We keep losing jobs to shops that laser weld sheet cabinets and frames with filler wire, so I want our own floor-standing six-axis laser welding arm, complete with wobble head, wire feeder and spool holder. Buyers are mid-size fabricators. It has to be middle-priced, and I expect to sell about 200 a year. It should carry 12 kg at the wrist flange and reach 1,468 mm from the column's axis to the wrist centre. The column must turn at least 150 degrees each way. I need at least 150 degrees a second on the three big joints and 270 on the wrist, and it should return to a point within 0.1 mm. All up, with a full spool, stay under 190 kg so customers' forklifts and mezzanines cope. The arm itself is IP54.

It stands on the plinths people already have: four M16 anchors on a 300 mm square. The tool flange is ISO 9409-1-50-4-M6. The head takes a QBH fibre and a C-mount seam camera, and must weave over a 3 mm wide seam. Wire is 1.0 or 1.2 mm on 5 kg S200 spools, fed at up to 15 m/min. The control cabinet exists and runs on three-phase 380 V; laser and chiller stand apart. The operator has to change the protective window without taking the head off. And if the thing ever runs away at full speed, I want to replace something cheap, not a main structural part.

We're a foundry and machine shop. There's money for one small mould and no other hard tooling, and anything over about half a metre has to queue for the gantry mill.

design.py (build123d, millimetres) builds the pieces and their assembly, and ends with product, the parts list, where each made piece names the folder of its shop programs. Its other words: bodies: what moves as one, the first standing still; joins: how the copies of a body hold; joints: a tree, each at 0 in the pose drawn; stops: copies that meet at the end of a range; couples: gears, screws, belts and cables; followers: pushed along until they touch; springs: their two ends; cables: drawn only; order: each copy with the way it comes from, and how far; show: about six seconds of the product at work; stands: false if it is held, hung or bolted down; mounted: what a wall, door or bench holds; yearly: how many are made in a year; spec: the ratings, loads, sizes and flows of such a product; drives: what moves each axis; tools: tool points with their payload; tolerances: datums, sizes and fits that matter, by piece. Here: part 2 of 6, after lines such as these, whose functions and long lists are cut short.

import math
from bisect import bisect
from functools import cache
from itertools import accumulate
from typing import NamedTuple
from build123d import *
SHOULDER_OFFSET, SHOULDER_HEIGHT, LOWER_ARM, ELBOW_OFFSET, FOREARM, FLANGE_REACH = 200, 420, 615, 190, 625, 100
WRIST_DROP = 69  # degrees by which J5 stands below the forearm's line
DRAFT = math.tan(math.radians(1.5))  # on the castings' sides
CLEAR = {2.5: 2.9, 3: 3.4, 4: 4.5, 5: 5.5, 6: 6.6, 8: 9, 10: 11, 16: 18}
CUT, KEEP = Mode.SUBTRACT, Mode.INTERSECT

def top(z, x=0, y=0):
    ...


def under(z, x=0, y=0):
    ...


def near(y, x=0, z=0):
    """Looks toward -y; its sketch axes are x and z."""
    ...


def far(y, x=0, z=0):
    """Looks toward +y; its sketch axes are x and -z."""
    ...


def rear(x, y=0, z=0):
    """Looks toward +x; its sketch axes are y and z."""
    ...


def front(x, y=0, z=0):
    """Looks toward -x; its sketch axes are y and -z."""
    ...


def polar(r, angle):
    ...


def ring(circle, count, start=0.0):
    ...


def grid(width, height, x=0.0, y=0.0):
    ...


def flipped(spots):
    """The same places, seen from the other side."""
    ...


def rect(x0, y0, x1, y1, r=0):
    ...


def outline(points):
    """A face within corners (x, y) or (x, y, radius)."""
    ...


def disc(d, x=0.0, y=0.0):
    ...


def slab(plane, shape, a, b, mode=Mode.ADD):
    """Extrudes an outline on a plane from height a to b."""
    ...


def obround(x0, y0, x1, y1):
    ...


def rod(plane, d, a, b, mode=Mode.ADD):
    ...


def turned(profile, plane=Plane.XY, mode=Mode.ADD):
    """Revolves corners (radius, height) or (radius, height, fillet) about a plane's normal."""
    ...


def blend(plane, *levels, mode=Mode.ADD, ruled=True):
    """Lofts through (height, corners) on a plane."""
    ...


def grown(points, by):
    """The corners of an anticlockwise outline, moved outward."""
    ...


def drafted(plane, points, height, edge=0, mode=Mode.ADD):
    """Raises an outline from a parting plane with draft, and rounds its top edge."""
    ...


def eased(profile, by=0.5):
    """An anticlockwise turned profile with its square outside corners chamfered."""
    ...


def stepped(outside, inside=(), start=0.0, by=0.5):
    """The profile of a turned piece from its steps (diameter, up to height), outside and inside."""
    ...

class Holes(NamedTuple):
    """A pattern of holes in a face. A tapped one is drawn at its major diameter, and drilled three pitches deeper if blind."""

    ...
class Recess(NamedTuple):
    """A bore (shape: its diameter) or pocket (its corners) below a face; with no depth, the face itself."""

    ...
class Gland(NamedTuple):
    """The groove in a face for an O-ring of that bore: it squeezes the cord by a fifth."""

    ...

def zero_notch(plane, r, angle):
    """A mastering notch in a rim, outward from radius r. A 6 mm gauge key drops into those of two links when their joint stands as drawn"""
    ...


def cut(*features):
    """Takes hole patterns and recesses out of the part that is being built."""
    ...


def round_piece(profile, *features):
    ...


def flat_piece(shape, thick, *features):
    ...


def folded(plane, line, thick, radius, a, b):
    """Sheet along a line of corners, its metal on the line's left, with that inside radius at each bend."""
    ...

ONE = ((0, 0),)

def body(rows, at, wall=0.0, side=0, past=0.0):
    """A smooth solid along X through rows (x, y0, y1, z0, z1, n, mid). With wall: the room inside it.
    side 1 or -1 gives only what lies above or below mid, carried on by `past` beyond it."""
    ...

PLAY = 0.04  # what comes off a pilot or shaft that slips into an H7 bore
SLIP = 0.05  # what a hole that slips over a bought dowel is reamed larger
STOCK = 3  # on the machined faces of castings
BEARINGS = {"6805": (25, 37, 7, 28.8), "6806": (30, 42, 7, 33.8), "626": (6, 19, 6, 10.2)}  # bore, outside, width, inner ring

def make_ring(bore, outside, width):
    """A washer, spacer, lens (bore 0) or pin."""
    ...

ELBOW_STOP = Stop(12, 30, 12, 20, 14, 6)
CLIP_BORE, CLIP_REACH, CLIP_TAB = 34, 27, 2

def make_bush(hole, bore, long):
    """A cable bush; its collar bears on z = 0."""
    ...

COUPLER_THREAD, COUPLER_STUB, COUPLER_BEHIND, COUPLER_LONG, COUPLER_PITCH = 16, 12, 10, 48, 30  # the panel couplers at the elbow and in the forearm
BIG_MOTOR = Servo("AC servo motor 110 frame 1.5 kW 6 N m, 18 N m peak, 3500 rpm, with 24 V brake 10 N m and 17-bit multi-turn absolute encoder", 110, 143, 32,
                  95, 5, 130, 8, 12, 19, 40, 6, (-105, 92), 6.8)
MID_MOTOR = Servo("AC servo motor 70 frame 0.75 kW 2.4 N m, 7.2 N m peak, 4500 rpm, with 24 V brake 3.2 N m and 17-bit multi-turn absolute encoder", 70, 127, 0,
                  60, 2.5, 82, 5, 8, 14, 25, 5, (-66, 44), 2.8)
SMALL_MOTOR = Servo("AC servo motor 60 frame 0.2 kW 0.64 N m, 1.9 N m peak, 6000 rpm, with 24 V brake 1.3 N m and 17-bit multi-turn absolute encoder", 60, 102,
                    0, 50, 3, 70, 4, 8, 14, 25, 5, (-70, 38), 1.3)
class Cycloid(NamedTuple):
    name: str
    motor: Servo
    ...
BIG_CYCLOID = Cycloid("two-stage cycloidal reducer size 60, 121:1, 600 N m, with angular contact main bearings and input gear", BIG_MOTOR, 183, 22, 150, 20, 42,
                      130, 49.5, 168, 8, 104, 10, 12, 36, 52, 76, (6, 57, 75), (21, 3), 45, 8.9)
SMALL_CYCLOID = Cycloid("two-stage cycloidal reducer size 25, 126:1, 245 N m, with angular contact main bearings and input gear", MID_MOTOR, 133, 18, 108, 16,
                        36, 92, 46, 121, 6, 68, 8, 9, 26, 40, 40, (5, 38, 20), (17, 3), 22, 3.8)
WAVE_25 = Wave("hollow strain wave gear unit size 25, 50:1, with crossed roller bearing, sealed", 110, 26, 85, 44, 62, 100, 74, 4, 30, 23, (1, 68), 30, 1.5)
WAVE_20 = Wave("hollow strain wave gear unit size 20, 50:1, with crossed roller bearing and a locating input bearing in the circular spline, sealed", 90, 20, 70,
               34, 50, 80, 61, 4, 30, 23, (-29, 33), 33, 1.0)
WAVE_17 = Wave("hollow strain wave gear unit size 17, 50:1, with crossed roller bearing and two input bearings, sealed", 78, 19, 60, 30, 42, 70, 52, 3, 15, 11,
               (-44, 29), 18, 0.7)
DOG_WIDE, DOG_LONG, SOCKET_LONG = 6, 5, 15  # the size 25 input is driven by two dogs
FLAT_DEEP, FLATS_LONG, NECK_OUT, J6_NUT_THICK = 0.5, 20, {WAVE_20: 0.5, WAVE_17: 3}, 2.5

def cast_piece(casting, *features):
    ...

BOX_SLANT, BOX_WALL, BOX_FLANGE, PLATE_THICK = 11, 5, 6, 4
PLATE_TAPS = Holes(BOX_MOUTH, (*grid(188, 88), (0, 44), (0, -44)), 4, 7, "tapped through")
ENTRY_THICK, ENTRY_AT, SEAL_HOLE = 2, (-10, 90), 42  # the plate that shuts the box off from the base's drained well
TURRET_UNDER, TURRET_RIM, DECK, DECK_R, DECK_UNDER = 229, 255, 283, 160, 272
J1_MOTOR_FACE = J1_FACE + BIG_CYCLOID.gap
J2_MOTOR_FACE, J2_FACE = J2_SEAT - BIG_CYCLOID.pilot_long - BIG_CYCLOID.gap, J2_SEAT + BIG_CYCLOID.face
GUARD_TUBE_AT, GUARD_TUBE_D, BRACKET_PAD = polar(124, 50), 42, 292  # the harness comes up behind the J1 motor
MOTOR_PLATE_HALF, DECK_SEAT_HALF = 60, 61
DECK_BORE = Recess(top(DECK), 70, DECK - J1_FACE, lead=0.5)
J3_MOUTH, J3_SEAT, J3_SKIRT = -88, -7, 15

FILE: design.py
J3_MOTOR_FACE, J3_FACE = J3_SEAT - SMALL_CYCLOID.pilot_long - SMALL_CYCLOID.gap, J3_SEAT + SMALL_CYCLOID.face
ARM_PARTING, ARM_WALL, HUB_SUMP = 100, 7, 5
ARM_AT = Plane((0, 0, 0), (0, 0, 1), (0, 1, 0))  # rows run up the arm, across it in x, and through it in y
ARM_ROWS = [(0, -101, 101, 69, 148, (6, 7), ARM_PARTING), (110, -92, 92, 71, 145, (5, 6), ARM_PARTING), (250, -77, 77, 62, 133, (5, 5), ARM_PARTING),
            (380, -66, 66, 42, 122, (4, 3.6), ARM_PARTING), (480, -62, 62, 28, 116, (4, 3), ARM_PARTING), (550, -67, 67, 23, 112, (4, 3), ARM_PARTING),
            (LOWER_ARM, -75, 75, 23, 111, (4, 3.4), ARM_PARTING)]
J2_LUG_ANGLE, J2_LUG_TIP, J3_LUG_TIP = 107, 48, 4
J2_LUG, J3_LUG = polar(128, J2_LUG_ANGLE), (-14, LOWER_ARM - 95)  # x, z of the stop lugs
# Behind each lug a pad thickens the wall from the hub to the arm's side, and a web ties J2's to the far wall
LUG_PADS = [(rect(-100, 60, 14, 154, 20), 88), (rect(-70, LOWER_ARM - 118, 20, LOWER_ARM - 50, 14), 40)]  # outline, and y of its face
LUG_WEB = obround(-100, J2_LUG[1] - 5, -26, J2_LUG[1] + 5)


class Hub(NamedTuple):
    """An end of the lower arm: it is bolted to a reducer's output from a room that opens to the far side."""

    unit: Cycloid
    z: float
    r: float
    face: float
    output: float
    wall: float
    back: float
    mouth: float
    notch_at: tuple  # radius and angle

    @property
    def cover_taps(self):
        return Holes(far(self.back, z=self.z), ring(self.mouth + 18, 6), 4, 10, "tapped through")

    @property
    def seats(self):
        return Holes(far(self.output + self.wall, z=self.z), self.unit.output_holes.spots, self.unit.washer[0] + 1, 0, "flat", above=2)

    @property
    def drain(self):
        return Holes(near(self.output + HUB_SUMP, z=self.z), ONE, 8, self.wall + 2 - HUB_SUMP, "tapped through", fine=1)

    @property
    def clocking(self):
        return self.unit.dowel_seat(near(self.output, z=self.z)), zero_notch(near(self.face, z=self.z), *self.notch_at)

    @property
    def near_side(self):
        face = Recess(near(self.face, z=self.z), 2 * self.r + 3, above=STOCK)
        clear = [Recess(face.plane, self.unit.pilot + 5, self.output - 3 - self.face)] if self.output - self.face > 4 else []
        return face, *clear, Recess(near(self.output - 3, z=self.z), self.unit.output, 3, lead=0.5)

    @property
    def far_side(self):
        bolts = Holes(self.seats.plane, self.seats.spots, CLEAR[self.unit.output_screw], self.wall)
        return Recess(far(self.back, z=self.z), 2 * self.r + 2, above=STOCK), self.seats, bolts, self.cover_taps, self.drain


J2_HUB = Hub(BIG_CYCLOID, 0, 104, J2_FACE - 3, J2_FACE, 15, 150, 132, (92, -135))
J3_HUB = Hub(SMALL_CYCLOID, LOWER_ARM, 79, J3_SKIRT + 3, J3_FACE, 13, 113, 98, (64, 0))
ARM_EARTH_SEAT = J2_HUB.seats._replace(spots=((0, 28),), d=14)  # the one link that no motor earths
ARM_EARTH = Holes(ARM_EARTH_SEAT.plane, ARM_EARTH_SEAT.spots, 5, 10, "tapped")


@cache
def lower_arm_casting():
    """The outside as cast, and its cored rooms."""
    with BuildPart() as skin:
        add(body(ARM_ROWS, ARM_AT))
        for hub in (J2_HUB, J3_HUB):
            face, back = hub.face - STOCK, hub.back + STOCK
            turned([(0, face), (hub.r - (ARM_PARTING - face) * DRAFT, face, 5), (hub.r, ARM_PARTING), (hub.r - (back - ARM_PARTING) * DRAFT, back, 14),
                    (0, back)], far(0, z=hub.z))
        drafted(near(90, *J2_LUG).rotated((0, -J2_LUG_ANGLE, 0)), rect(-17, -31, 17, 31, 12), 90 - J2_LUG_TIP, edge=5)
        fillet(skin.edges(Select.NEW), 7.5)
        drafted(near(60, *J3_LUG), rect(-23, -12, 23, 12, 10), 60 - J3_LUG_TIP, edge=4)
        fillet(skin.edges(Select.NEW), 4)
    with BuildPart() as room:
        add(body(ARM_ROWS, ARM_AT, ARM_WALL))
        for shape, face in LUG_PADS:
            blend(near(face), (0, shape), (16, grown(shape, 32)), mode=CUT)
        slab(near(0), LUG_WEB, -J2_HUB.back, 0, CUT)
        for hub in (J2_HUB, J3_HUB):
            floor, roof, r = hub.output + hub.wall + 2, hub.back - 10, hub.r - 11
            rod(far(0, z=hub.z), 2 * r - 6, 0, floor + 1, CUT)
            rod(far(0, z=hub.z), hub.mouth + 32, roof - 1, 200, CUT)
            turned([(0, floor), (r, floor, 6), (r, roof, 6), (hub.mouth / 2, roof), (hub.mouth / 2, hub.back + STOCK + 2), (0, hub.back + STOCK + 2)],
                   far(0, z=hub.z))
    with BuildPart() as recess:
        r = SMALL_CYCLOID.pilot / 2
        turned([(0, J3_HUB.face - STOCK - 2), (r, J3_HUB.face - STOCK - 2), (r - 0.5, J3_FACE - 6, 3), (0, J3_FACE - 6)], far(0, z=LOWER_ARM))
        for hub in (J2_HUB, J3_HUB):  # a sump round each drain; a clamping screw's head lies in it while the seat is cut
            turned([(0, hub.output - 8), (13, hub.output - 8), (12, hub.output + HUB_SUMP, 2), (0, hub.output + HUB_SUMP)], far(0, z=hub.z))
    return skin.part, room.part, recess.part


def make_lower_arm():
    ends = [feature for hub in (J2_HUB, J3_HUB) for feature in (*hub.near_side, *hub.clocking, *hub.far_side)]
    return cast_piece(lower_arm_casting(), *ends, ARM_EARTH_SEAT, ARM_EARTH)


# ================================================================ elbow housing: sand-cast aluminium, about the J3 axis
BARREL_R, BARREL_FRONT, BARREL_BACK = 76, -201, -10
J4_SEAT, J4_WALL = -205, 12  # the size 25 unit's flange face
J4_FACE = J4_SEAT + WAVE_25.face
GEAR_CASE_FRONT, GEAR_CASE_FLOOR, GEAR_CASE_TIP, GEAR_CASE_HALF = -36, -27, -127, 41
J4_MOTOR_Y, J4_MOTOR_TRAVEL = -84.5, 1  # centres of a 300 mm belt; the motor slides that far each way to tension it
J4_LINE = rear(0, 0, ELBOW_OFFSET)
GEAR_CASE = [(GEAR_CASE_TIP, -GEAR_CASE_HALF, 14), (0, -GEAR_CASE_HALF - 3), (0, GEAR_CASE_HALF + 3), (GEAR_CASE_TIP, GEAR_CASE_HALF, 14)]
NECK = [(-198, 150, 6), (-162, 62, 260), (-78, -24, 200), (-38, -60, 20), (20, 20, 20), (20, 70, 12), (-32, 82, 60), (-76, 108, 14), (-76, 150, 6)]
NECK_ROOM = [(-144, 150), (-144, 68, 8), (-118, 52, 8), (-88, 84, 8), (-88, 150)]
NECK_FACE, NECK_PAD = -46, rect(-125, 47, -68, 82, 3)
FEEDER_BOSSES, FEEDER_BOSS_TOP = (-125, -78), 278.5
J4_MARK, J4_MARK_FACE = rect(-6, -22, 6, -10, 2.5), 74.5  # the pads on barrel and forearm that line up at zero
J3_BUFFER_R, J3_BUFFER_FACE, J3_BUFFER_ANGLES = 92, -10, (155, 63)  # one pin stands in the neck, the other in a boss
BUFFER_BOSS = [(60, -20), (J3_BUFFER_R + 13, -13, 12), (J3_BUFFER_R + 13, 13, 12), (60, 20)]
ELBOW_BOSSES, ELBOW_BOSS_FACE = ((-135, 160), (-62, 160)), 82  # x, z and y; they carry the harness's clip and couplers

J3_MOTOR_SEAT = Recess(near(J3_MOTOR_FACE), 110, above=STOCK)
J3_MOTOR_PILOT = Recess(J3_MOTOR_SEAT.plane, MID_MOTOR.pilot, SMALL_CYCLOID.seal_at, lead=0.5)
J3_SEAL_BORE = Recess(J3_MOTOR_PILOT.floor, SMALL_CYCLOID.seal, 8, lead=0.5)
J3_GEAR_HOLE = Recess(J3_SEAL_BORE.floor, SMALL_CYCLOID.hub + 8, 8.5)
J3_MOTOR_TAPS = Holes(J3_MOTOR_SEAT.plane, MID_MOTOR.spots, 5, 14, "tapped")
J3_GREASE = Holes(J3_MOTOR_SEAT.plane, ((0, 45), (0, -45)), 8, 20, "tapped through", fine=1)
J3_CABLE_HOLE = Holes(near(NECK_FACE), ((-53, 69),), 20, 1 - NECK_FACE)
J3_CASE_SEAT = Recess(far(J3_SEAT), SMALL_CYCLOID.flange + 2, above=J3_SKIRT - J3_SEAT)
J3_CASE_BORE = Recess(J3_CASE_SEAT.plane, SMALL_CYCLOID.pilot, SMALL_CYCLOID.pilot_long + 2, lead=1)
J3_CASE_TAPS = Holes(J3_CASE_SEAT.plane, SMALL_CYCLOID.case_holes.spots, 6, 14, "tapped")
J3_BUFFER_SEATS = [Recess(far(0).rotated((0, -angle, 0)), rect(J3_BUFFER_R - 14, -half, J3_BUFFER_R + 15, half, 6.5), -J3_BUFFER_FACE, above=2)
                   for angle, half in zip(J3_BUFFER_ANGLES, (15, 24))]  # they leave the pins room to bend
J3_BUFFER_BORES = ELBOW_STOP.bores(far(J3_BUFFER_FACE), flipped([polar(J3_BUFFER_R, angle) for angle in J3_BUFFER_ANGLES]))
ELBOW_BOSS_TAPS = Holes(far(ELBOW_BOSS_FACE), flipped(ELBOW_BOSSES), 5, 12, "tapped")
J3_NOTCH, BARREL_NOTCH = zero_notch(far(J3_SKIRT), 64, 0), zero_notch(front(BARREL_FRONT, 0, ELBOW_OFFSET), 66, 0)
BARREL_NOSE = Recess(front(BARREL_FRONT, 0, ELBOW_OFFSET), 2 * BARREL_R + 4, above=STOCK)
J4_SPLINE_SEAT = Recess(front(J4_FACE - 3, 0, ELBOW_OFFSET), WAVE_25.spline + 12, above=STOCK)
J4_SPLINE_PILOT = Recess(J4_SPLINE_SEAT.plane, WAVE_25.spline, 3, lead=0.5)
BARREL_TAIL = Recess(rear(BARREL_BACK, 0, ELBOW_OFFSET), rect(GEAR_CASE_TIP - 4, -BARREL_R - 4, BARREL_R + 4, BARREL_R + 4), above=STOCK)
J4_SPLINE_SEATS = Holes(rear(J4_FACE + J4_WALL, 0, ELBOW_OFFSET), WAVE_25.spline_holes.spots, 9, 0, "flat", above=1.5)
J4_SPLINE_HOLES = Holes(J4_SPLINE_SEATS.plane, J4_SPLINE_SEATS.spots, CLEAR[4], J4_WALL)
J4_MOTOR_SEAT = Recess(near(-53, 0, ELBOW_OFFSET), rect(GEAR_CASE_FRONT - 24, -54, GEAR_CASE_FRONT, 54, 10.5), above=80)
J4_MOTOR_PILOT = Recess(rear(GEAR_CASE_FLOOR, J4_MOTOR_Y, ELBOW_OFFSET), SMALL_MOTOR.pilot + 2 * J4_MOTOR_TRAVEL, GEAR_CASE_FLOOR - GEAR_CASE_FRONT)
J4_MOTOR_SEATS = Holes(J4_MOTOR_PILOT.plane, SMALL_MOTOR.spots, 9 + 2 * J4_MOTOR_TRAVEL, 3, "flat")
J4_MOTOR_HOLES = Holes(J4_MOTOR_PILOT.plane.offset(-J4_MOTOR_SEATS.depth), SMALL_MOTOR.spots, 4 + 2 * J4_MOTOR_TRAVEL,
                       J4_MOTOR_PILOT.depth - J4_MOTOR_SEATS.depth)
PULLEY_ACCESS = Holes(top(ELBOW_OFFSET + GEAR_CASE_HALF), ((GEAR_CASE_FLOOR + 8.75, J4_MOTOR_Y),), 8, 9, "tapped through", above=2)
DRESS_TAPS = Holes(near(GEAR_CASE_TIP), ((-25, ELBOW_OFFSET - 14), (-25, ELBOW_OFFSET + 14)), 4, 6, "tapped")  # for a hose bracket
J4_COVER_TAPS = Holes(BARREL_TAIL.plane, (*[polar(69, a) for a in (-115, -60, 0, 60, 115)], (-121.5, 18), (-121.5, -18)), 4, 9, "tapped")
J4_COVER_DOWELS = Holes(BARREL_TAIL.plane, (polar(69, 30), polar(69, -135)), 4, 6, "reamed")
FEEDER_SEAT = Recess(top(FEEDER_BOSS_TOP), rect(FEEDER_BOSSES[0] - 16, -60, FEEDER_BOSSES[1] + 16, 60), above=5)
FEEDER_TAPS = Holes(FEEDER_SEAT.plane, tuple((x, y) for x in FEEDER_BOSSES for y in (-42, 42)), 6, 12, "tapped")


@cache
def elbow_casting():
    """The outside as cast, and its cored rooms."""
    nose, tail = BARREL_FRONT - STOCK, BARREL_BACK + STOCK
    with BuildPart() as skin:
        drafted(near(0), NECK, -NECK_FACE, edge=5)
        drafted(near(0), NECK, 1 - J3_SKIRT, edge=4)
        turned([(76.5, 1), (112, 1, 1), (113, J3_SKIRT + 2), (76.5, J3_SKIRT + 2)], far(0), CUT)  # the stop lug's way
        turned([(0, J3_MOUTH), (67, J3_MOUTH, 3), (69, NECK_FACE - 4, 4), (75, NECK_FACE + 4, 10), (77, 0), (76.6, J3_SKIRT, 2), (0, J3_SKIRT)], far(0))
        turned([(0, nose), (BARREL_R - 1.5, nose), (BARREL_R - 1.5, -60, 30), (BARREL_R, -45, 30), (BARREL_R, tail), (0, tail)], J4_LINE)
        fillet(skin.edges(Select.NEW), 5)
        slab(J4_LINE, GEAR_CASE, GEAR_CASE_FRONT - 4, tail)
        slab(top(0), [(GEAR_CASE_FRONT - 4, -60), (GEAR_CASE_FRONT - 6, -60), (GEAR_CASE_FRONT - 6, -130), (GEAR_CASE_FRONT - 2, -130)], ELBOW_OFFSET - 43,
             ELBOW_OFFSET + 43, CUT)
        blend(near(0, 0, ELBOW_OFFSET), (52, rect(-152, -35, GEAR_CASE_FRONT - 3.7, 35, 6)), (130, rect(-204, -37.4, GEAR_CASE_FRONT - 1.5, 37.4, 6)), mode=CUT)
        drafted(near(-40), NECK_PAD, 32, edge=2)
        fillet(skin.edges(Select.NEW), 3)
        for x in FEEDER_BOSSES:
            for way in (54, -54):
                drafted(near(0, x), rect(-12, ELBOW_OFFSET + 40, 12, FEEDER_BOSS_TOP + STOCK, 3.5), way)
        drafted(near(-70, BARREL_FRONT + 8, ELBOW_OFFSET), J4_MARK, J4_MARK_FACE - 70, edge=1)
        for x in (-8, 26):
            drafted(near(0, x, 70), rect(-9, -14, 9, 15, 4), 62, edge=2)
        drafted(near(0).rotated((0, -J3_BUFFER_ANGLES[1], 0)), BUFFER_BOSS, 2 - NECK_FACE, edge=4)
        drafted(near(0).rotated((0, 60, 0)), rect(60, -10, 92, 10, 5), 16, edge=3)
        for spot in ELBOW_BOSSES:
            turned([(0, 50), (13, 50), (12, ELBOW_BOSS_FACE, 2), (0, ELBOW_BOSS_FACE)], far(0, *spot))
        fillet(skin.edges(Select.NEW), 4)
    with BuildPart() as barrel:
        back = J4_FACE + J4_WALL + 1.5
        turned([(0, nose - 2), (63, nose - 2), (63, J4_FACE - 6, 4), (24, J4_FACE - 6), (24, back), (66, back, 5), (66, -34, 5), (62, -28, 5), (62, tail + 2),
                (0, tail + 2)], J4_LINE)
        slab(near(0, 0, ELBOW_OFFSET), rect(-160, -60, GEAR_CASE_FLOOR, 60), 45, 100, CUT)
        slab(J4_LINE, rect(GEAR_CASE_TIP + 11, -32, 0, 32, 7), GEAR_CASE_FLOOR, tail + 2)
        slab(near(0), NECK_ROOM, 7, -NECK_FACE - 7)
    with BuildPart() as gear_room:
        turned([(0, J3_MOUTH - 2), (59.5, J3_MOUTH - 2), (58.5, J3_MOTOR_FACE - STOCK, 3), (14, J3_MOTOR_FACE - STOCK), (14, -22), (51, -22, 3),
                (51, J3_SEAT + STOCK), (64.5, J3_SEAT + STOCK, 2), (65, J3_SKIRT + 2), (0, J3_SKIRT + 2)], far(0))
    return skin.part, barrel.part, gear_room.part


def make_elbow_housing():
    j3 = J3_MOTOR_SEAT, J3_MOTOR_PILOT, J3_SEAL_BORE, J3_GEAR_HOLE, J3_MOTOR_TAPS, J3_GREASE, J3_CABLE_HOLE, J3_CASE_SEAT, J3_CASE_BORE, J3_CASE_TAPS, *J3_BUFFER_SEATS, J3_BUFFER_BORES
    j4 = BARREL_NOSE, J4_SPLINE_SEAT, J4_SPLINE_PILOT, BARREL_TAIL, J4_SPLINE_SEATS, J4_SPLINE_HOLES, J4_MOTOR_SEAT, J4_MOTOR_PILOT, J4_MOTOR_SEATS, J4_MOTOR_HOLES, J4_COVER_TAPS, J4_COVER_DOWELS
    return cast_piece(elbow_casting(), *j3, *j4, PULLEY_ACCESS, DRESS_TAPS, FEEDER_SEAT, FEEDER_TAPS, ELBOW_BOSS_TAPS, J3_NOTCH, BARREL_NOTCH)


# ================================================================ forearm and its cover: sand-cast aluminium, about the wrist centre
RIM, RIM_STOCK, FOREARM_END, DOME_R, COVER_HIGH, DOME_HIGH, FOREARM_WALL, COVER_WALL = -92, 2, -52, 65, 37, 42, 6, 4
ROOT_R, ROOT_FRONT, ROOT_BACK = 74, 378, FOREARM + J4_SEAT + 3
ROOT_SCOOP, KEEL, KEEL_THICK = ROOT_FRONT + 20, [(286, 6), (322, -26, 90), (ROOT_FRONT + 2, -70), (ROOT_FRONT + 24, -70), (ROOT_FRONT + 24, 6)], 10
J5_SEAT, J5_MOTOR_AT = -81, (216.6, 50)  # centres of a 575 mm belt
J5_FACE = J5_SEAT + WAVE_20.face
SIDE = near(RIM)  # rows run along the forearm, across it in z, and through it in -y
# x, lower edge, upper edge, depth of the forearm behind the joint with its cover
ARCH = [(0, -58, 58, 36), (28, -53, 65, 37), (48, -45, 72, 38), (70, -32, 79, 40), (109, -19, 88, 62), (177, -7, 97, 116), (250, -2, 101, 120),
        (320, -2, 100, 118), (362, -2, 97, 116)]
FOREARM_TAIL = [(384, -2, 88, 114), (396, -1, 72, 110), (401, 2, 52, 106)]
COVER_TAIL = [(378, -2, 91, 35), (388, -1.5, 83, 29), (394, -1, 74, 20)]
FOREARM_ROWS = [(x, z0, z1, -deep, 20, 5, 0) for x, z0, z1, deep in ARCH + FOREARM_TAIL]
DOME = [(83, 15), (72, 27), (57, 35), (40, 40), (20, DOME_HIGH), (0, DOME_HIGH)]  # angle round the tip, height of the crown
COVER_ARCH = [(24, -60, 66, DOME_HIGH), (*ARCH[2][:3], 40), (*ARCH[3][:3], 37.5), *[(*row[:3], COVER_HIGH) for row in ARCH[4:]]]
COVER_SCREWS = ((76, 66), (73, -19), (180, 8.5), (148, 76), (288, 16), (355, 79))  # x, z; they go in from the far side
TUBE_D, TUBE_BORE, TUBE_SEAT = 19, 16, 8  # the cable tubes of J4 and J5

FOREARM_RIM = Recess(SIDE, rect(-70, -70, 404, 106), above=RIM_STOCK)
FOREARM_TIP = Recess(far(FOREARM_END), 2 * DOME_R + 2, above=STOCK)
J5_BORE = Recess(FOREARM_TIP.plane, WAVE_20.flange, FOREARM_END - J5_SEAT, lead=0.5)
# This bearing takes the belt's pull beside the pulley. Its outer ring floats, as the unit's own bearing locates the shaft
J5_BEARING_SEAT = Recess(J5_BORE.floor, BEARINGS["6806"][1], BEARINGS["6806"][2] + NECK_OUT[WAVE_20] + 0.2, lead=0.5)
J5_SHAFT_HOLE = Recess(J5_BEARING_SEAT.floor, 39, J5_SEAT - RIM - J5_BEARING_SEAT.depth)
J5_TAPS = Holes(J5_BORE.floor, WAVE_20.flange_holes.spots, 4, J5_SEAT - RIM, "tapped through")
COVER_SEATS = Holes(far(RIM + 12), flipped(COVER_SCREWS), 10, 0, "flat", above=106)
COVER_HOLES = Holes(COVER_SEATS.plane, COVER_SEATS.spots, CLEAR[4], 12)
CORE_VENTS = Holes(far(26), flipped([(200, 46), (330, 50)]), 8, 7, "tapped through", above=2)  # plugged
J5_PLATE_SCREWS = ((-42, -8), (42, -22), (42, 22))
J5_PLATE_TAPS = Holes(near(RIM, *J5_MOTOR_AT), J5_PLATE_SCREWS, 5, 9, "tapped through")
BELT_GUARD_TAPS = (Holes(SIDE, ((42, -32),), 4, 10, "tapped"),
                   Holes(SIDE, tuple((J5_MOTOR_AT[0] + 42, J5_MOTOR_AT[1] + z) for z in (-36.5, 36.5)), 4, 9, "tapped through"))
TIP_NOTCH, ROOT_NOTCH = zero_notch(FOREARM_TIP.plane, 54, 180), zero_notch(rear(ROOT_BACK), 66, 0)
ROOT_FACE = Recess(rear(ROOT_BACK), 2 * ROOT_R + 4, above=STOCK)
ROOT_PILOT = Recess(ROOT_FACE.plane, WAVE_25.flange, 3, lead=0.5)
ROOT_TAPS = Holes(ROOT_PILOT.floor, WAVE_25.flange_holes.spots, 4, 11, "tapped")
ROOT_TUBE_SEAT = Recess(ROOT_PILOT.floor, TUBE_D + 0.1, TUBE_SEAT, lead=0.5)
ROOT_BORE = Holes(ROOT_PILOT.floor, ONE, TUBE_BORE, 12)
COVER_RIM = Recess(far(RIM), rect(-70, -106, 400, 70), above=RIM_STOCK)
COVER_TAPS = Holes(far(RIM), COVER_SEATS.spots, 4, 10, "tapped")


@cache
def forearm_casting():
    """The outside as cast, and its cored rooms."""
    with BuildPart() as skin:
        add(body(FOREARM_ROWS, SIDE, side=-1, past=RIM_STOCK))
        turned([(0, RIM - RIM_STOCK), (DOME_R, RIM - RIM_STOCK), (DOME_R - 1, FOREARM_END + STOCK, 5), (0, FOREARM_END + STOCK)], far(0))
        fillet(skin.edges(Select.NEW), 6)
        turned([(0, 298), (16, 298, 10), (36, 348, 60), (51, ROOT_FRONT + 6, 20), (52, ROOT_SCOOP, 4), (65, ROOT_SCOOP, 4), (66, ROOT_FRONT, 3),
                (ROOT_R, ROOT_FRONT, 4), (ROOT_R, ROOT_BACK + STOCK), (0, ROOT_BACK + STOCK)], rear(0))
        slab(near(0), KEEL, -KEEL_THICK / 2, KEEL_THICK / 2)
        drafted(near(-70, ROOT_BACK - 8), J4_MARK, J4_MARK_FACE - 70, edge=1)
    with BuildPart() as trough:
        add(body(FOREARM_ROWS[1:-2], SIDE, FOREARM_WALL, side=-1, past=RIM_STOCK + 2))
        rod(far(0), 2 * DOME_R - 14, RIM - 10, 0, CUT)
        deck = near(RIM, *J5_MOTOR_AT)
        slab(deck, rect(-52, -70, 52, 70), -9, 10, CUT)
        slab(deck, rect(-34, -33, 34, 33, 3), -12, RIM_STOCK + 2)
        slab(deck, rect(30, -13, 56, 13), -12, RIM_STOCK + 2)  # the way of the motor's plug
        for spot in COVER_SCREWS:
            rod(near(RIM, *spot), 18, -125, 10, CUT)
        turned([(0, 320), (14, 320, 6), (28, 352), (44, 388), (44, ROOT_BACK - 15, 4), (0, ROOT_BACK - 15)], rear(0))
    with BuildPart() as gear_room:
        turned([(0, RIM - RIM_STOCK - 2), (18, RIM - RIM_STOCK - 2), (18, J5_SEAT + STOCK), (42, J5_SEAT + STOCK, 3), (42.5, FOREARM_END + STOCK + 2),
                (0, FOREARM_END + STOCK + 2)], far(0))
    return skin.part, trough.part, gear_room.part


def make_forearm():
    return cast_piece(forearm_casting(), FOREARM_RIM, FOREARM_TIP, J5_BORE, J5_TAPS, COVER_SEATS, COVER_HOLES, CORE_VENTS, J5_PLATE_TAPS, ROOT_FACE, ROOT_PILOT,
                      ROOT_TAPS, ROOT_TUBE_SEAT, ROOT_BORE, *BELT_GUARD_TAPS, TIP_NOTCH, ROOT_NOTCH, J5_BEARING_SEAT, J5_SHAFT_HOLE)


def cover_body(wall, past):
    """The dome over J5 flows into the arch; with a wall, the room inside."""
    tip = [(-x, -z, z, high) for angle, high in DOME for z, x in [polar(DOME_R - wall, angle)]]
    arch = [(x - 1.5 * wall * (x > ARCH[-1][0]), z0 + wall, z1 - wall, high) for x, z0, z1, high in COVER_ARCH + COVER_TAIL]
    return body([(x, z0, z1, -20, high - wall, 4 if x < 40 else 4.5, 0) for x, z0, z1, high in tip + arch], SIDE, side=1, past=past)


@cache
def forearm_cover_casting():
    """The outside as cast, and its cored room."""
    with BuildPart() as skin:
        add(cover_body(0, RIM_STOCK))
        ends = rect(1 - DOME_R, -80, COVER_TAIL[-1][0] - 0.3, 110)
        blend(SIDE, (-RIM_STOCK - 1, ends), (DOME_HIGH + 3, grown(ends, -1.5)), mode=KEEP)
    with BuildPart() as room:
        add(cover_body(COVER_WALL, RIM_STOCK + 2))
        for spot in COVER_SCREWS:
            rod(near(RIM, *spot), 12, -10, DOME_HIGH, CUT)
    return skin.part, room.part


def make_forearm_cover():
    return cast_piece(forearm_cover_casting(), COVER_RIM, COVER_TAPS)


# ================================================================ wrist housing: sand-cast aluminium; z along J6, y along J5
WRIST_NEAR, WRIST_FAR, WRIST_R, WAIST_R, NOSE_R, NOSE_END, J6_SEAT, WRIST_WALL = J5_FACE - 3, 60, 62, 53, 45, 76, 60, 10
CAP_SPIGOT, CAP_CIRCLE, J6_MOTOR_D = 96, 110, 61
WRIST_CHEEK = Recess(near(WRIST_NEAR), 2 * WRIST_R + 4, above=STOCK)
WRIST_PILOT = Recess(WRIST_CHEEK.plane, WAVE_20.spline, 3, lead=0.5)
WRIST_TUBE_SEAT = Recess(WRIST_PILOT.floor, TUBE_D + 0.1, TUBE_SEAT, lead=0.5)
WRIST_BORE = Holes(WRIST_PILOT.floor, ONE, TUBE_BORE, WRIST_WALL + 1)
WRIST_SEATS = Holes(far(J5_FACE + WRIST_WALL), WAVE_20.spline_holes.spots, 9, 0, "flat", above=1)

WRIST_HOLES = Holes(WRIST_SEATS.plane, WRIST_SEATS.spots, CLEAR[4], WRIST_WALL)
WRIST_MOUTH = Recess(far(WRIST_FAR), 2 * WRIST_R + 4, above=STOCK)
WRIST_SPIGOT = Recess(WRIST_MOUTH.plane, CAP_SPIGOT, 5, lead=0.5)
WRIST_TAPS = Holes(WRIST_MOUTH.plane, ring(CAP_CIRCLE, 4, 45), 4, 11, "tapped")
NOSE_FACE = Recess(top(NOSE_END), 2 * NOSE_R + 4, above=STOCK)
NOSE_BORE = Recess(NOSE_FACE.plane, WAVE_17.flange, NOSE_END - J6_SEAT, lead=0.5)
NOSE_TAPS = Holes(NOSE_BORE.floor, WAVE_17.flange_holes.spots, 3, 8, "tapped")
J6_MOTOR_ROOM = Recess(NOSE_BORE.floor, J6_MOTOR_D + 1, 28)
CHEEK_NOTCH, NOSE_NOTCH = zero_notch(WRIST_CHEEK.plane, 54, 90 - WRIST_DROP), zero_notch(NOSE_FACE.plane, 34, 0)  # J6's key hangs on the tool flange's dowel


@cache
def wrist_casting():
    """The outside as cast, and its cored room."""
    a, b, c = WRIST_NEAR - STOCK, WRIST_FAR + STOCK, NOSE_END + STOCK
    with BuildPart() as skin:
        turned([(0, a), (WRIST_R, a), (WRIST_R, -33, 5), (WAIST_R, -26, 5), (WAIST_R, 10, 5), (WRIST_R, 17, 5), (WRIST_R, b), (0, b)], far(0))
        turned([(0, 0), (NOSE_R - 6, 0), (NOSE_R - 3.5, 57, 3), (NOSE_R, 63, 2), (NOSE_R, c), (0, c)])
        fillet(skin.edges(Select.NEW), 3)
    with BuildPart() as room:
        turned([(0, J5_FACE + WRIST_WALL + 1), (46, J5_FACE + WRIST_WALL + 1, 6), (46, b + 2), (0, b + 2)], far(0))
        turned([(0, 0), (28, 0), (28, J6_SEAT + STOCK), (36, J6_SEAT + STOCK, 2), (36.5, c + 2), (0, c + 2)])
    return skin.part, room.part


def make_wrist_housing():
    return cast_piece(wrist_casting(), WRIST_CHEEK, WRIST_PILOT, WRIST_TUBE_SEAT, WRIST_BORE, WRIST_SEATS, WRIST_HOLES, WRIST_MOUTH, WRIST_SPIGOT, WRIST_TAPS,
                      NOSE_FACE, NOSE_BORE, J6_MOTOR_ROOM, NOSE_TAPS, CHEEK_NOTCH, NOSE_NOTCH)


# ================================================================ connector plate and battery board (on the box's mouth)
PLATE_OUTLINE = rect(-103, -50, 103, 50, 9)
CONNECTORS, CONNECTOR_FLANGE = (6, 62), 4  # signals in a bulkhead housing of size 6B, power in one of size 10B
CONNECTOR_LENGTHS, CONNECTOR_WINDOW, CONNECTOR_HOLES = (70, 83), (36, 18), 32  # between their screws; the window is that wide, and that much shorter
BOARD_AT, BOARD_SIZE, BOARD_HOLES, BOARD_THICK, STANDOFF = -58, (72, 66), (62, 56), 1.6, 10
PLATE_HOLES = Holes(top(PLATE_THICK), PLATE_TAPS.spots, CLEAR[4], PLATE_THICK)
PLATE_WINDOWS = [Recess(top(PLATE_THICK), [(*corner, 2) for corner in grid(CONNECTOR_WINDOW[0], long - CONNECTOR_WINDOW[1], x)], PLATE_THICK)
                 for x, long in zip(CONNECTORS, CONNECTOR_LENGTHS)]
CONNECTOR_TAPS = Holes(top(PLATE_THICK), tuple(p for x, long in zip(CONNECTORS, CONNECTOR_LENGTHS) for p in grid(CONNECTOR_HOLES, long, x)), 4, PLATE_THICK,
                       "tapped through")
STANDOFF_HOLES = Holes(top(PLATE_THICK), grid(*BOARD_HOLES, BOARD_AT), 4.2, PLATE_THICK, "reamed")
BATTERY_OUTLET, CELL_PLUS, CELL_ROWS = (19, -21), -26, (15, -3)
HOLDER_PEGS = Holes(top(BOARD_THICK), tuple((CELL_PLUS + x, row + y) for row in CELL_ROWS for x, y in ((2.75, 6), (49.25, -6))), 2.64, BOARD_THICK)  # of the two AA holders
BOARD_SCREW_HOLES = Holes(top(BOARD_THICK), grid(*BOARD_HOLES), 3.2, BOARD_THICK)


def make_connector_plate():
    return flat_piece(PLATE_OUTLINE, PLATE_THICK, PLATE_HOLES, *PLATE_WINDOWS, CONNECTOR_TAPS, STANDOFF_HOLES)


def make_battery_board():
    return flat_piece(rect(-BOARD_SIZE[0] / 2, -BOARD_SIZE[1] / 2, BOARD_SIZE[0] / 2, BOARD_SIZE[1] / 2, 2), BOARD_THICK, BOARD_SCREW_HOLES, HOLDER_PEGS)


@cache
def make_standoff():
    return round_piece(rect(1.5, 0, STANDOFF_HOLES.d / 2, STANDOFF))


@cache
def make_connector(long):
    half = long / 2
    with BuildPart() as housing:
        slab(top(0), rect(-21.5, -half - 5, 21.5, half + 5, 4), 0, CONNECTOR_FLANGE)
        slab(top(0), rect(-20, 6 - half, 20, half - 6, 5), 0, 24)
        slab(top(0), rect(-17, 11 - half, 17, half - 11, 2), -16, 0)
        slab(top(0), rect(-17, 9 - half, 17, half - 9, 3), 10, 24, CUT)
        cut(Holes(top(CONNECTOR_FLANGE), grid(CONNECTOR_HOLES, long), CLEAR[4], CONNECTOR_FLANGE), Holes(top(10), (*grid(14, 32), *grid(14, 11)), 3, 6))
    return housing.part


# ================================================================ J1 motor plate (about the motor's face), guard tube, hub covers
MOTOR_PLATE = rect(-MOTOR_PLATE_HALF, -MOTOR_PLATE_HALF, MOTOR_PLATE_HALF, MOTOR_PLATE_HALF, 19)
MOTOR_PLATE_THICK, MOTOR_PLATE_SPIGOT = J1_MOTOR_FACE - DECK, 8
J1_MOTOR_PILOT = Recess(under(0), BIG_MOTOR.pilot, BIG_CYCLOID.seal_at, lead=0.5)
J1_SEAL_BORE = Recess(J1_MOTOR_PILOT.floor, BIG_CYCLOID.seal, 8, lead=0.5)
J1_GEAR_HOLE = Recess(J1_SEAL_BORE.floor, BIG_CYCLOID.hub + 8, 6)
MOTOR_PLATE_HOLES = Holes(under(0), BIG_MOTOR.spots, CLEAR[8], MOTOR_PLATE_THICK)
MOTOR_PLATE_GLAND = Gland(top(MOTOR_PLATE_THICK), BIG_CYCLOID.face_ring)
GUARD_NECK, GUARD_BARB, GUARD_BARB_AT = GUARD_TUBE_D - 0.1, GUARD_TUBE_D + 0.8, -7.7  # the barb springs out under the deck
GUARD_TUBE = eased([(18, -70), (20.5, -70), (20.5, GUARD_BARB_AT - 3.5), (GUARD_BARB / 2, GUARD_BARB_AT - 0.5), (GUARD_BARB / 2, GUARD_BARB_AT),
                    (GUARD_NECK / 2, GUARD_BARB_AT), (GUARD_NECK / 2, 0), (25, 0), (25, 4), (18, 4)])
HUB_COVER_THICK = 2


def make_j1_motor_plate():
    with BuildPart() as plate:
        slab(top(0), MOTOR_PLATE, 0, MOTOR_PLATE_THICK)
        turned(stepped([(DECK_BORE.shape - PLAY, MOTOR_PLATE_THICK + MOTOR_PLATE_SPIGOT)]))
        cut(J1_MOTOR_PILOT, J1_SEAL_BORE, J1_GEAR_HOLE, MOTOR_PLATE_HOLES, MOTOR_PLATE_GLAND)
    return plate.part


def make_guard_tube():
    return round_piece(GUARD_TUBE)


GREASE_PIPE_IN = 8


def make_grease_pipe():
    """A grease nipple on its extension; it screws into a face at z = 0."""
    return round_piece(stepped([(8, 83), (7, 88), (4.8, 90), (6.5, 93)], [(4, 86), (2, 93)], -GREASE_PIPE_IN))


def hub_cover(hub):
    holes = Holes(top(HUB_COVER_THICK), hub.cover_taps.spots, CLEAR[4], HUB_COVER_THICK)
    return flat_piece(disc(hub.mouth + 32), HUB_COVER_THICK, holes, Recess(holes.plane, SEAL_HOLE, HUB_COVER_THICK))


def make_shoulder_cover():
    return hub_cover(J2_HUB)


def make_elbow_cover():
    return hub_cover(J3_HUB)


# ================================================================ belt stages of J4 and J5: 5M pitch, 9 wide
BELT_PITCH, BELT_WIDE, BELT_THICK, PULLEY_LONG, PULLEY_FLANGE, GROOVE_R, GROOVE_DEEP = 5, 9, 1.8, 13, 1.5, 1.6, 2.2


class Pulley(NamedTuple):
    teeth: int
    bore: float
    screw_tip: float  # radius at which its set screws bear
    screw_long: float
    screw_angles: tuple

    @property
    def r(self):
        return self.teeth * BELT_PITCH / (2 * math.pi) - 0.57

    @property
    def blank(self):
        return stepped([(round(2 * self.r + 5.5), PULLEY_FLANGE), (2 * self.r, PULLEY_LONG)], [(self.bore, PULLEY_LONG)])

    @property
    def taps(self):
        planes = [Plane((*polar(self.r, a), PULLEY_FLANGE + (PULLEY_LONG - PULLEY_FLANGE) / 2), (0, 0, 1), (*polar(1, a), 0)) for a in self.screw_angles]
        return [Holes(plane, ONE, 4, self.r - self.screw_tip + 0.6, "tapped through", 0.5) for plane in planes]


MOTOR_PULLEY = Pulley(20, SMALL_MOTOR.shaft + 0.02, SMALL_MOTOR.key_top, 4, (0,))
INPUT_PULLEY = Pulley(32, WAVE_20.shaft, WAVE_20.shaft / 2 - FLAT_DEEP, 8, (0, 90))
KEYWAY_TO = SMALL_MOTOR.key_top + 0.3


@cache
def make_pulley(pulley):
    groove = outline(obround(pulley.r - GROOVE_DEEP, -GROOVE_R, pulley.r + 3, GROOVE_R))
    with BuildPart() as wheel:
        turned(pulley.blank)
        extrude([Pos(0, 0, PULLEY_FLANGE) * Rot(0, 0, 360 * k / pulley.teeth) * groove for k in range(pulley.teeth)], PULLEY_LONG, dir=(0, 0, 1), mode=CUT)
        if pulley is MOTOR_PULLEY:
            slab(top(0), rect(0, -SMALL_MOTOR.key / 2 - 0.01, KEYWAY_TO, SMALL_MOTOR.key / 2 + 0.01), 0, PULLEY_LONG, CUT)
        cut(*pulley.taps)
    return wheel.part


def make_motor_pulley():
    return make_pulley(MOTOR_PULLEY)


def make_input_pulley():
    return make_pulley(INPUT_PULLEY)


@cache
def make_belt(centres):
    """Round the input pulley at the origin and the motor pulley on +x."""
    # its teeth are left off
    a, b = INPUT_PULLEY.r + 0.02, MOTOR_PULLEY.r + 0.02
    lean = math.degrees(math.acos((a - b) / centres))
    with BuildPart() as belt:
        for grow, mode in ((BELT_THICK, Mode.ADD), (0, CUT)):
            big, small = [Vector(*polar(a + grow, t)) for t in (lean, 180, -lean)], [Vector(*polar(b + grow, t)) + Vector(centres, 0) for t in (-lean, 0, lean)]
            loop = Wire([Edge.make_three_point_arc(*big), Edge.make_line(big[2], small[0]), Edge.make_three_point_arc(*small),
                         Edge.make_line(small[2], big[0])])
            slab(top(PULLEY_FLANGE + 1), Face(loop), 0, BELT_WIDE, mode)
    return belt.part


# ---------------------------------------------------------------- J4 drive shaft (from the unit's flange face), cover and cable tubes
J4_PULLEY_AT = GEAR_CASE_FLOOR + 2 - J4_SEAT
J4_BEARING_AT, J4_SOCKET_AT, J4_END_PLAY = BARREL_BACK - J4_SEAT, WAVE_25.ends[1] - SOCKET_LONG, 0.4
DRIVE_SHAFT = stepped([(38, WAVE_25.ends[1] + 6), (34, J4_PULLEY_AT), (INPUT_PULLEY.bore - 0.02, J4_PULLEY_AT + PULLEY_LONG), (28, J4_BEARING_AT),
                       (25.01, J4_BEARING_AT + 8)],
                      [(WAVE_25.shaft, WAVE_25.ends[1] + J4_END_PLAY), (21, J4_BEARING_AT + 8)], J4_SOCKET_AT)
DOG_SLOT = Recess(under(J4_SOCKET_AT), rect(-25, -DOG_WIDE / 2 - 0.02, 25, DOG_WIDE / 2 + 0.02), DOG_LONG)
SHAFT_FLATS = [Recess(Plane((*polar(INPUT_PULLEY.screw_tip, a), J4_PULLEY_AT + 7.25), (0, 0, 1), (*polar(1, a), 0)), rect(-3.5, -9, 3.5, 9), above=1)
               for a in INPUT_PULLEY.screw_angles]
J4_COVER_THICK, J4_COVER_BOSS = 6, (56, 11)
J4_BEARING_SEAT = Recess(under(0), BEARINGS["6805"][1], BEARINGS["6805"][2], lead=0.5)
J4_COVER_BORE = Recess(J4_BEARING_SEAT.floor, 33, J4_COVER_BOSS[1] - J4_BEARING_SEAT.depth)
J4_COVER_HOLES = Holes(top(J4_COVER_THICK), J4_COVER_TAPS.spots, CLEAR[4], J4_COVER_THICK)
J4_COVER_PINS = Holes(under(0), flipped(J4_COVER_DOWELS.spots), J4_COVER_DOWELS.d + SLIP, J4_COVER_THICK, "reamed")
# The J4 belt is tensioned and gauged with the cover on, its shaft in the bearing: the window lays the motor's screws and both spans open.
J4_WINDOW = Recess(under(0), rect(J4_MOTOR_Y - 30, -30, -38, 30, 5.5), J4_COVER_THICK)
J4_LID, J4_LID_THICK = rect(J4_MOTOR_Y - 33, -39.5, -32, 39.5, 5), 3
J4_LID_TAPS = Holes(top(J4_COVER_THICK), grid(66, 70, -75), 3, J4_COVER_THICK, "tapped through")
J4_LID_HOLES = Holes(top(J4_LID_THICK), J4_LID_TAPS.spots, CLEAR[3], J4_LID_THICK)
# The cap shuts the cover, and its bearing carries the free end of the J4 tube. For a new belt, the slit seal and the open bearing come off the cables sideways;
# the cap's bore then passes one plug at a time beside the other two cables, and so do cover and belt.
TUBE_CAP_BORE, TUBE_CAP_FLANGE, TUBE_CAP_LONG, TUBE_BEARING_LONG, TUBE_BEARING_GAP = 28, 4, 22, 6, 8
TUBE_CAP = stepped([(J4_COVER_BORE.shape - PLAY, 0), (J4_COVER_BOSS[0], TUBE_CAP_FLANGE), (TUBE_CAP_BORE + 7, TUBE_CAP_LONG)], [(TUBE_CAP_BORE, TUBE_CAP_LONG)], -2)
J4_TUBE_BEARING = stepped([(TUBE_CAP_BORE + 0.1, TUBE_BEARING_LONG)], [(TUBE_D + 0.3, TUBE_BEARING_LONG)])
TUBE_BEARING_SLOT = Recess(top(TUBE_BEARING_LONG), obround(0, -TUBE_BEARING_GAP / 2, 20, TUBE_BEARING_GAP / 2), TUBE_BEARING_LONG)
TUBE_CAP_TAPS = Holes(top(J4_COVER_BOSS[1]), ring(46, 3), 4, J4_COVER_BOSS[1], "tapped through")
TUBE_CAP_HOLES = Holes(top(TUBE_CAP_FLANGE), TUBE_CAP_TAPS.spots, CLEAR[4], TUBE_CAP_FLANGE)
# Outside, bore and length. Each tube is bonded while a sleeve centres it in its reducer's input shaft.
CABLE_TUBES = {"J4": (TUBE_D, TUBE_BORE, TUBE_SEAT + J4_BEARING_AT + J4_COVER_BOSS[1] + TUBE_BEARING_LONG + 1),
               "J5": (TUBE_D, TUBE_BORE, TUBE_SEAT + WAVE_20.face - WAVE_20.ends[0] - 4), "J6": (10, 8, 85)}


def make_j4_drive_shaft():
    return round_piece(DRIVE_SHAFT, DOG_SLOT, *SHAFT_FLATS)


def j4_cover_outline():
    with BuildSketch() as sketch:
        add([disc(2 * BARREL_R), outline(GEAR_CASE)])
        fillet(sketch.vertices().filter_by(lambda v: abs(Vector(v).length - BARREL_R) < 0.01 and v.X < 0), 11)
    return sketch.face()


def make_j4_cover():
    with BuildPart() as cover:
        slab(top(0), j4_cover_outline(), 0, J4_COVER_THICK)
        rod(top(0), J4_COVER_BOSS[0], 0, J4_COVER_BOSS[1])
        cut(J4_BEARING_SEAT, J4_COVER_BORE, J4_COVER_HOLES, J4_COVER_PINS, TUBE_CAP_TAPS, J4_WINDOW, J4_LID_TAPS)
    return cover.part


def make_j4_lid():
    return flat_piece(J4_LID, J4_LID_THICK, J4_LID_HOLES)


def make_j4_tube_cap():
    return round_piece(TUBE_CAP, TUBE_CAP_HOLES)


def make_j4_tube_bearing():
    return round_piece(J4_TUBE_BEARING, TUBE_BEARING_SLOT)


def make_j6_tube_bearing():
    return make_ring(CABLE_TUBES["J6"][0] + 0.15, SHIELD_BORE + 0.05, TUBE_BEARING_LONG)


def cable_tube(joint):
    outside, bore, long = CABLE_TUBES[joint]
    return round_piece(stepped([(outside, long)], [(bore, long)], by=0.3))


def make_j4_cable_tube():
    return cable_tube("J4")


def make_tube_bush():
    return make_bush(TUBE_BORE, TUBE_BORE - 2, 6)


def make_j5_cable_tube():
    return cable_tube("J5")


def make_j6_cable_tube():
    return cable_tube("J6")


# ---------------------------------------------------------------- J5 motor plate (about the motor's shaft): slots tension the belt
J5_PLATE, J5_PLATE_THICK, J5_PLATE_TRAVEL = rect(-53, -32, 53, 32, 8), 4, 2
J5_PLATE_CUTS = [Holes(top(J5_PLATE_THICK), SMALL_MOTOR.spots, CLEAR[4], J5_PLATE_THICK), Recess(top(J5_PLATE_THICK), SMALL_MOTOR.pilot + 0.4, J5_PLATE_THICK),
                 *[Recess(top(J5_PLATE_THICK), obround(x - J5_PLATE_TRAVEL - 2.75, y - 2.75, x + J5_PLATE_TRAVEL + 2.75, y + 2.75), J5_PLATE_THICK)
                   for x, y in J5_PLATE_SCREWS]]


def make_j5_motor_plate():
    return flat_piece(J5_PLATE, J5_PLATE_THICK, *J5_PLATE_CUTS)


# ---------------------------------------------------------------- belt guard: y along the forearm, z from its rim
# It keeps the wrist's two cables off the J5 belt, and reaches down into the forearm with their couplers.
BELT_GUARD_THICK, BELT_GUARD_AT, SHELF_AT, SHELF_COUPLERS, LEAD_APART = 1.5, 21.5, -42, (296, 57), 3.2
BELT_LINE = math.degrees(math.atan2(*J5_MOTOR_AT[::-1]))
BELT_GUARD_LINE = [(10, BELT_GUARD_AT), (274, BELT_GUARD_AT), (274, SHELF_AT), (312, SHELF_AT)]


def on_guard(points):
    """Places (x, z) of the forearm, in the guard's frame."""
    return [(-z, x, *radius) for x, z, *radius in points]


BELT_GUARD = on_guard([(14, -14, 4), (32, -38, 4), (47, -38, 6), (60, -2, 10), (205, 26, 10), (250, 8, 4), (266, 8, 4), (266, 28, 1.5), (311, 28, 4),
                       (311, 86, 4), (266, 86, 1.5), (266, 92, 4), (250, 92, 4), (200, 70, 20), (11, 17, 4)])
BELT_GUARD_HOLES = Holes(top(BELT_GUARD_AT + BELT_GUARD_THICK), tuple(on_guard([spot for taps in BELT_GUARD_TAPS for spot in taps.spots])), CLEAR[4],
                         BELT_GUARD_THICK)
LEAD_CLIP_HOLES = Holes(BELT_GUARD_HOLES.plane, tuple(on_guard([polar(along, BELT_LINE) for along in (70, 160)])), 4.8, BELT_GUARD_THICK)
SHELF_HOLES = Holes(top(SHELF_AT + BELT_GUARD_THICK), tuple(on_guard([(SHELF_COUPLERS[0], SHELF_COUPLERS[1] + k * COUPLER_PITCH / 2) for k in (1, -1)])),
                    COUPLER_THREAD + 0.3, BELT_GUARD_THICK)
SHAFT_CAP_HOLE = Recess(top(BELT_GUARD_AT + BELT_GUARD_THICK, *on_guard([J5_MOTOR_AT])[0]), 30, BELT_GUARD_THICK)  # its cap clears the motor's key over all of the plate's travel
LEAD_CLIP_HIGH, LEAD_CLIP_WAY, SHAFT_CAP_D = 4, rect(-8, -3.4, 8, 3.4, 2), SHAFT_CAP_HOLE.shape + 3


def make_belt_guard():
    with BuildPart() as guard:
        folded(rear(0), BELT_GUARD_LINE, BELT_GUARD_THICK, BELT_GUARD_THICK, -100, 50)
        slab(top(0), BELT_GUARD, SHELF_AT, BELT_GUARD_AT + BELT_GUARD_THICK, KEEP)
        cut(BELT_GUARD_HOLES, LEAD_CLIP_HOLES, SHELF_HOLES, SHAFT_CAP_HOLE)
    return guard.part


def make_shaft_cap():
    """Its barb catches under the sheet."""
    r, sheet = SHAFT_CAP_HOLE.shape / 2, BELT_GUARD_THICK + 0.1
    return round_piece([(r - 1, -sheet - 1), (r - 0.3, -sheet - 1), (r + 0.35, -sheet), (r - 0.05, -sheet), (r - 0.05, 0), (SHAFT_CAP_D / 2, 0),
                        (SHAFT_CAP_D / 2, 5, 1), (0, 5), (0, 3.5), (r - 1, 3.5)])


@cache
def make_lead_clip():
    """A slit saddle: two cables lie in it along y, free to turn and slide. Its barb catches under the sheet."""
    r, sheet = LEAD_CLIP_HOLES.d / 2, BELT_GUARD_THICK + 0.1
    with BuildPart() as clip:
        slab(near(0), rect(-9.5, 0, 9.5, 2 * LEAD_CLIP_HIGH, 2), -4, 4)
        turned([(0, -sheet - 3), (r - 1, -sheet - 3), (r + 0.35, -sheet), (r - 0.05, -sheet), (r - 0.05, 0), (0, 0)])
        for way in (LEAD_CLIP_WAY, rect(-0.3, 0, 0.3, LEAD_CLIP_HIGH)):
            slab(near(0, z=LEAD_CLIP_HIGH), way, -4, 4, CUT)
    return clip.part


# ---------------------------------------------------------------- coupler bracket on the elbow's far side: x up, y along J4; the forearm's cables part there
COUPLER_BRACKET_THICK, COUPLER_FACE, COUPLER_ROW = 2, -26, CLIP_BORE / 2 + CLIP_TAB + 2
COUPLER_BRACKET_AT = Plane((0, ELBOW_BOSS_FACE, ELBOW_BOSSES[0][1]), (0, 0, 1), (0, 1, 0))
COUPLER_BRACKET_LINE = [(-147, 0), (COUPLER_FACE, 0), (COUPLER_FACE, COUPLER_ROW + 16)]
COUPLER_BRACKET = [(-12, -146, 5), (12, -146, 5), (12, -84, 10), (72, -44, 10), (72, 0), (-18, 0), (-18, -60, 10)]
COUPLER_BRACKET_HOLES = Holes(top(COUPLER_BRACKET_THICK), tuple((0, x) for x, _ in ELBOW_BOSSES), CLEAR[5], COUPLER_BRACKET_THICK)
COUPLER_HOLES = Holes(far(COUPLER_FACE, z=COUPLER_ROW), tuple((CLIP_REACH + k * COUPLER_PITCH, 0) for k in (1, 0, -1)), COUPLER_THREAD + 0.3,
                      COUPLER_BRACKET_THICK)


def make_coupler_bracket():
    with BuildPart() as bracket:
        folded(rear(0), COUPLER_BRACKET_LINE, COUPLER_BRACKET_THICK, COUPLER_BRACKET_THICK, -30, 80)
        slab(top(0), COUPLER_BRACKET, 0, COUPLER_BRACKET_LINE[-1][1], KEEP)
        cut(COUPLER_BRACKET_HOLES, COUPLER_HOLES)
    return bracket.part


# ================================================================ wrist cap (heights along the J5 axis, from the wrist centre)
CAP_RIM, CAP_BACK = 71, 85
WRIST_CAP = [(44.5, WRIST_FAR - 4), ((CAP_SPIGOT - PLAY) / 2 - 0.5, WRIST_FAR - 4), ((CAP_SPIGOT - PLAY) / 2, WRIST_FAR - 3.5), ((CAP_SPIGOT - PLAY) / 2, WRIST_FAR),
             (WRIST_R - 0.5, WRIST_FAR), (WRIST_R, WRIST_FAR + 0.5), (WRIST_R, CAP_RIM, 2), (50, CAP_RIM, 1), (48, CAP_BACK, 10), (0, CAP_BACK),
             (0, CAP_BACK - 3), (30, CAP_BACK - 3), (44, CAP_RIM + 4), (44, WRIST_FAR - 3.5)]
CAP_SEATS = Holes(top(CAP_RIM), WRIST_TAPS.spots, 8, 4.5, "flat")
CAP_HOLES = Holes(top(CAP_RIM - 4.5), WRIST_TAPS.spots, CLEAR[4], CAP_RIM - 4.5 - WRIST_FAR)


def make_wrist_cap():
    return round_piece(WRIST_CAP, CAP_SEATS, CAP_HOLES)
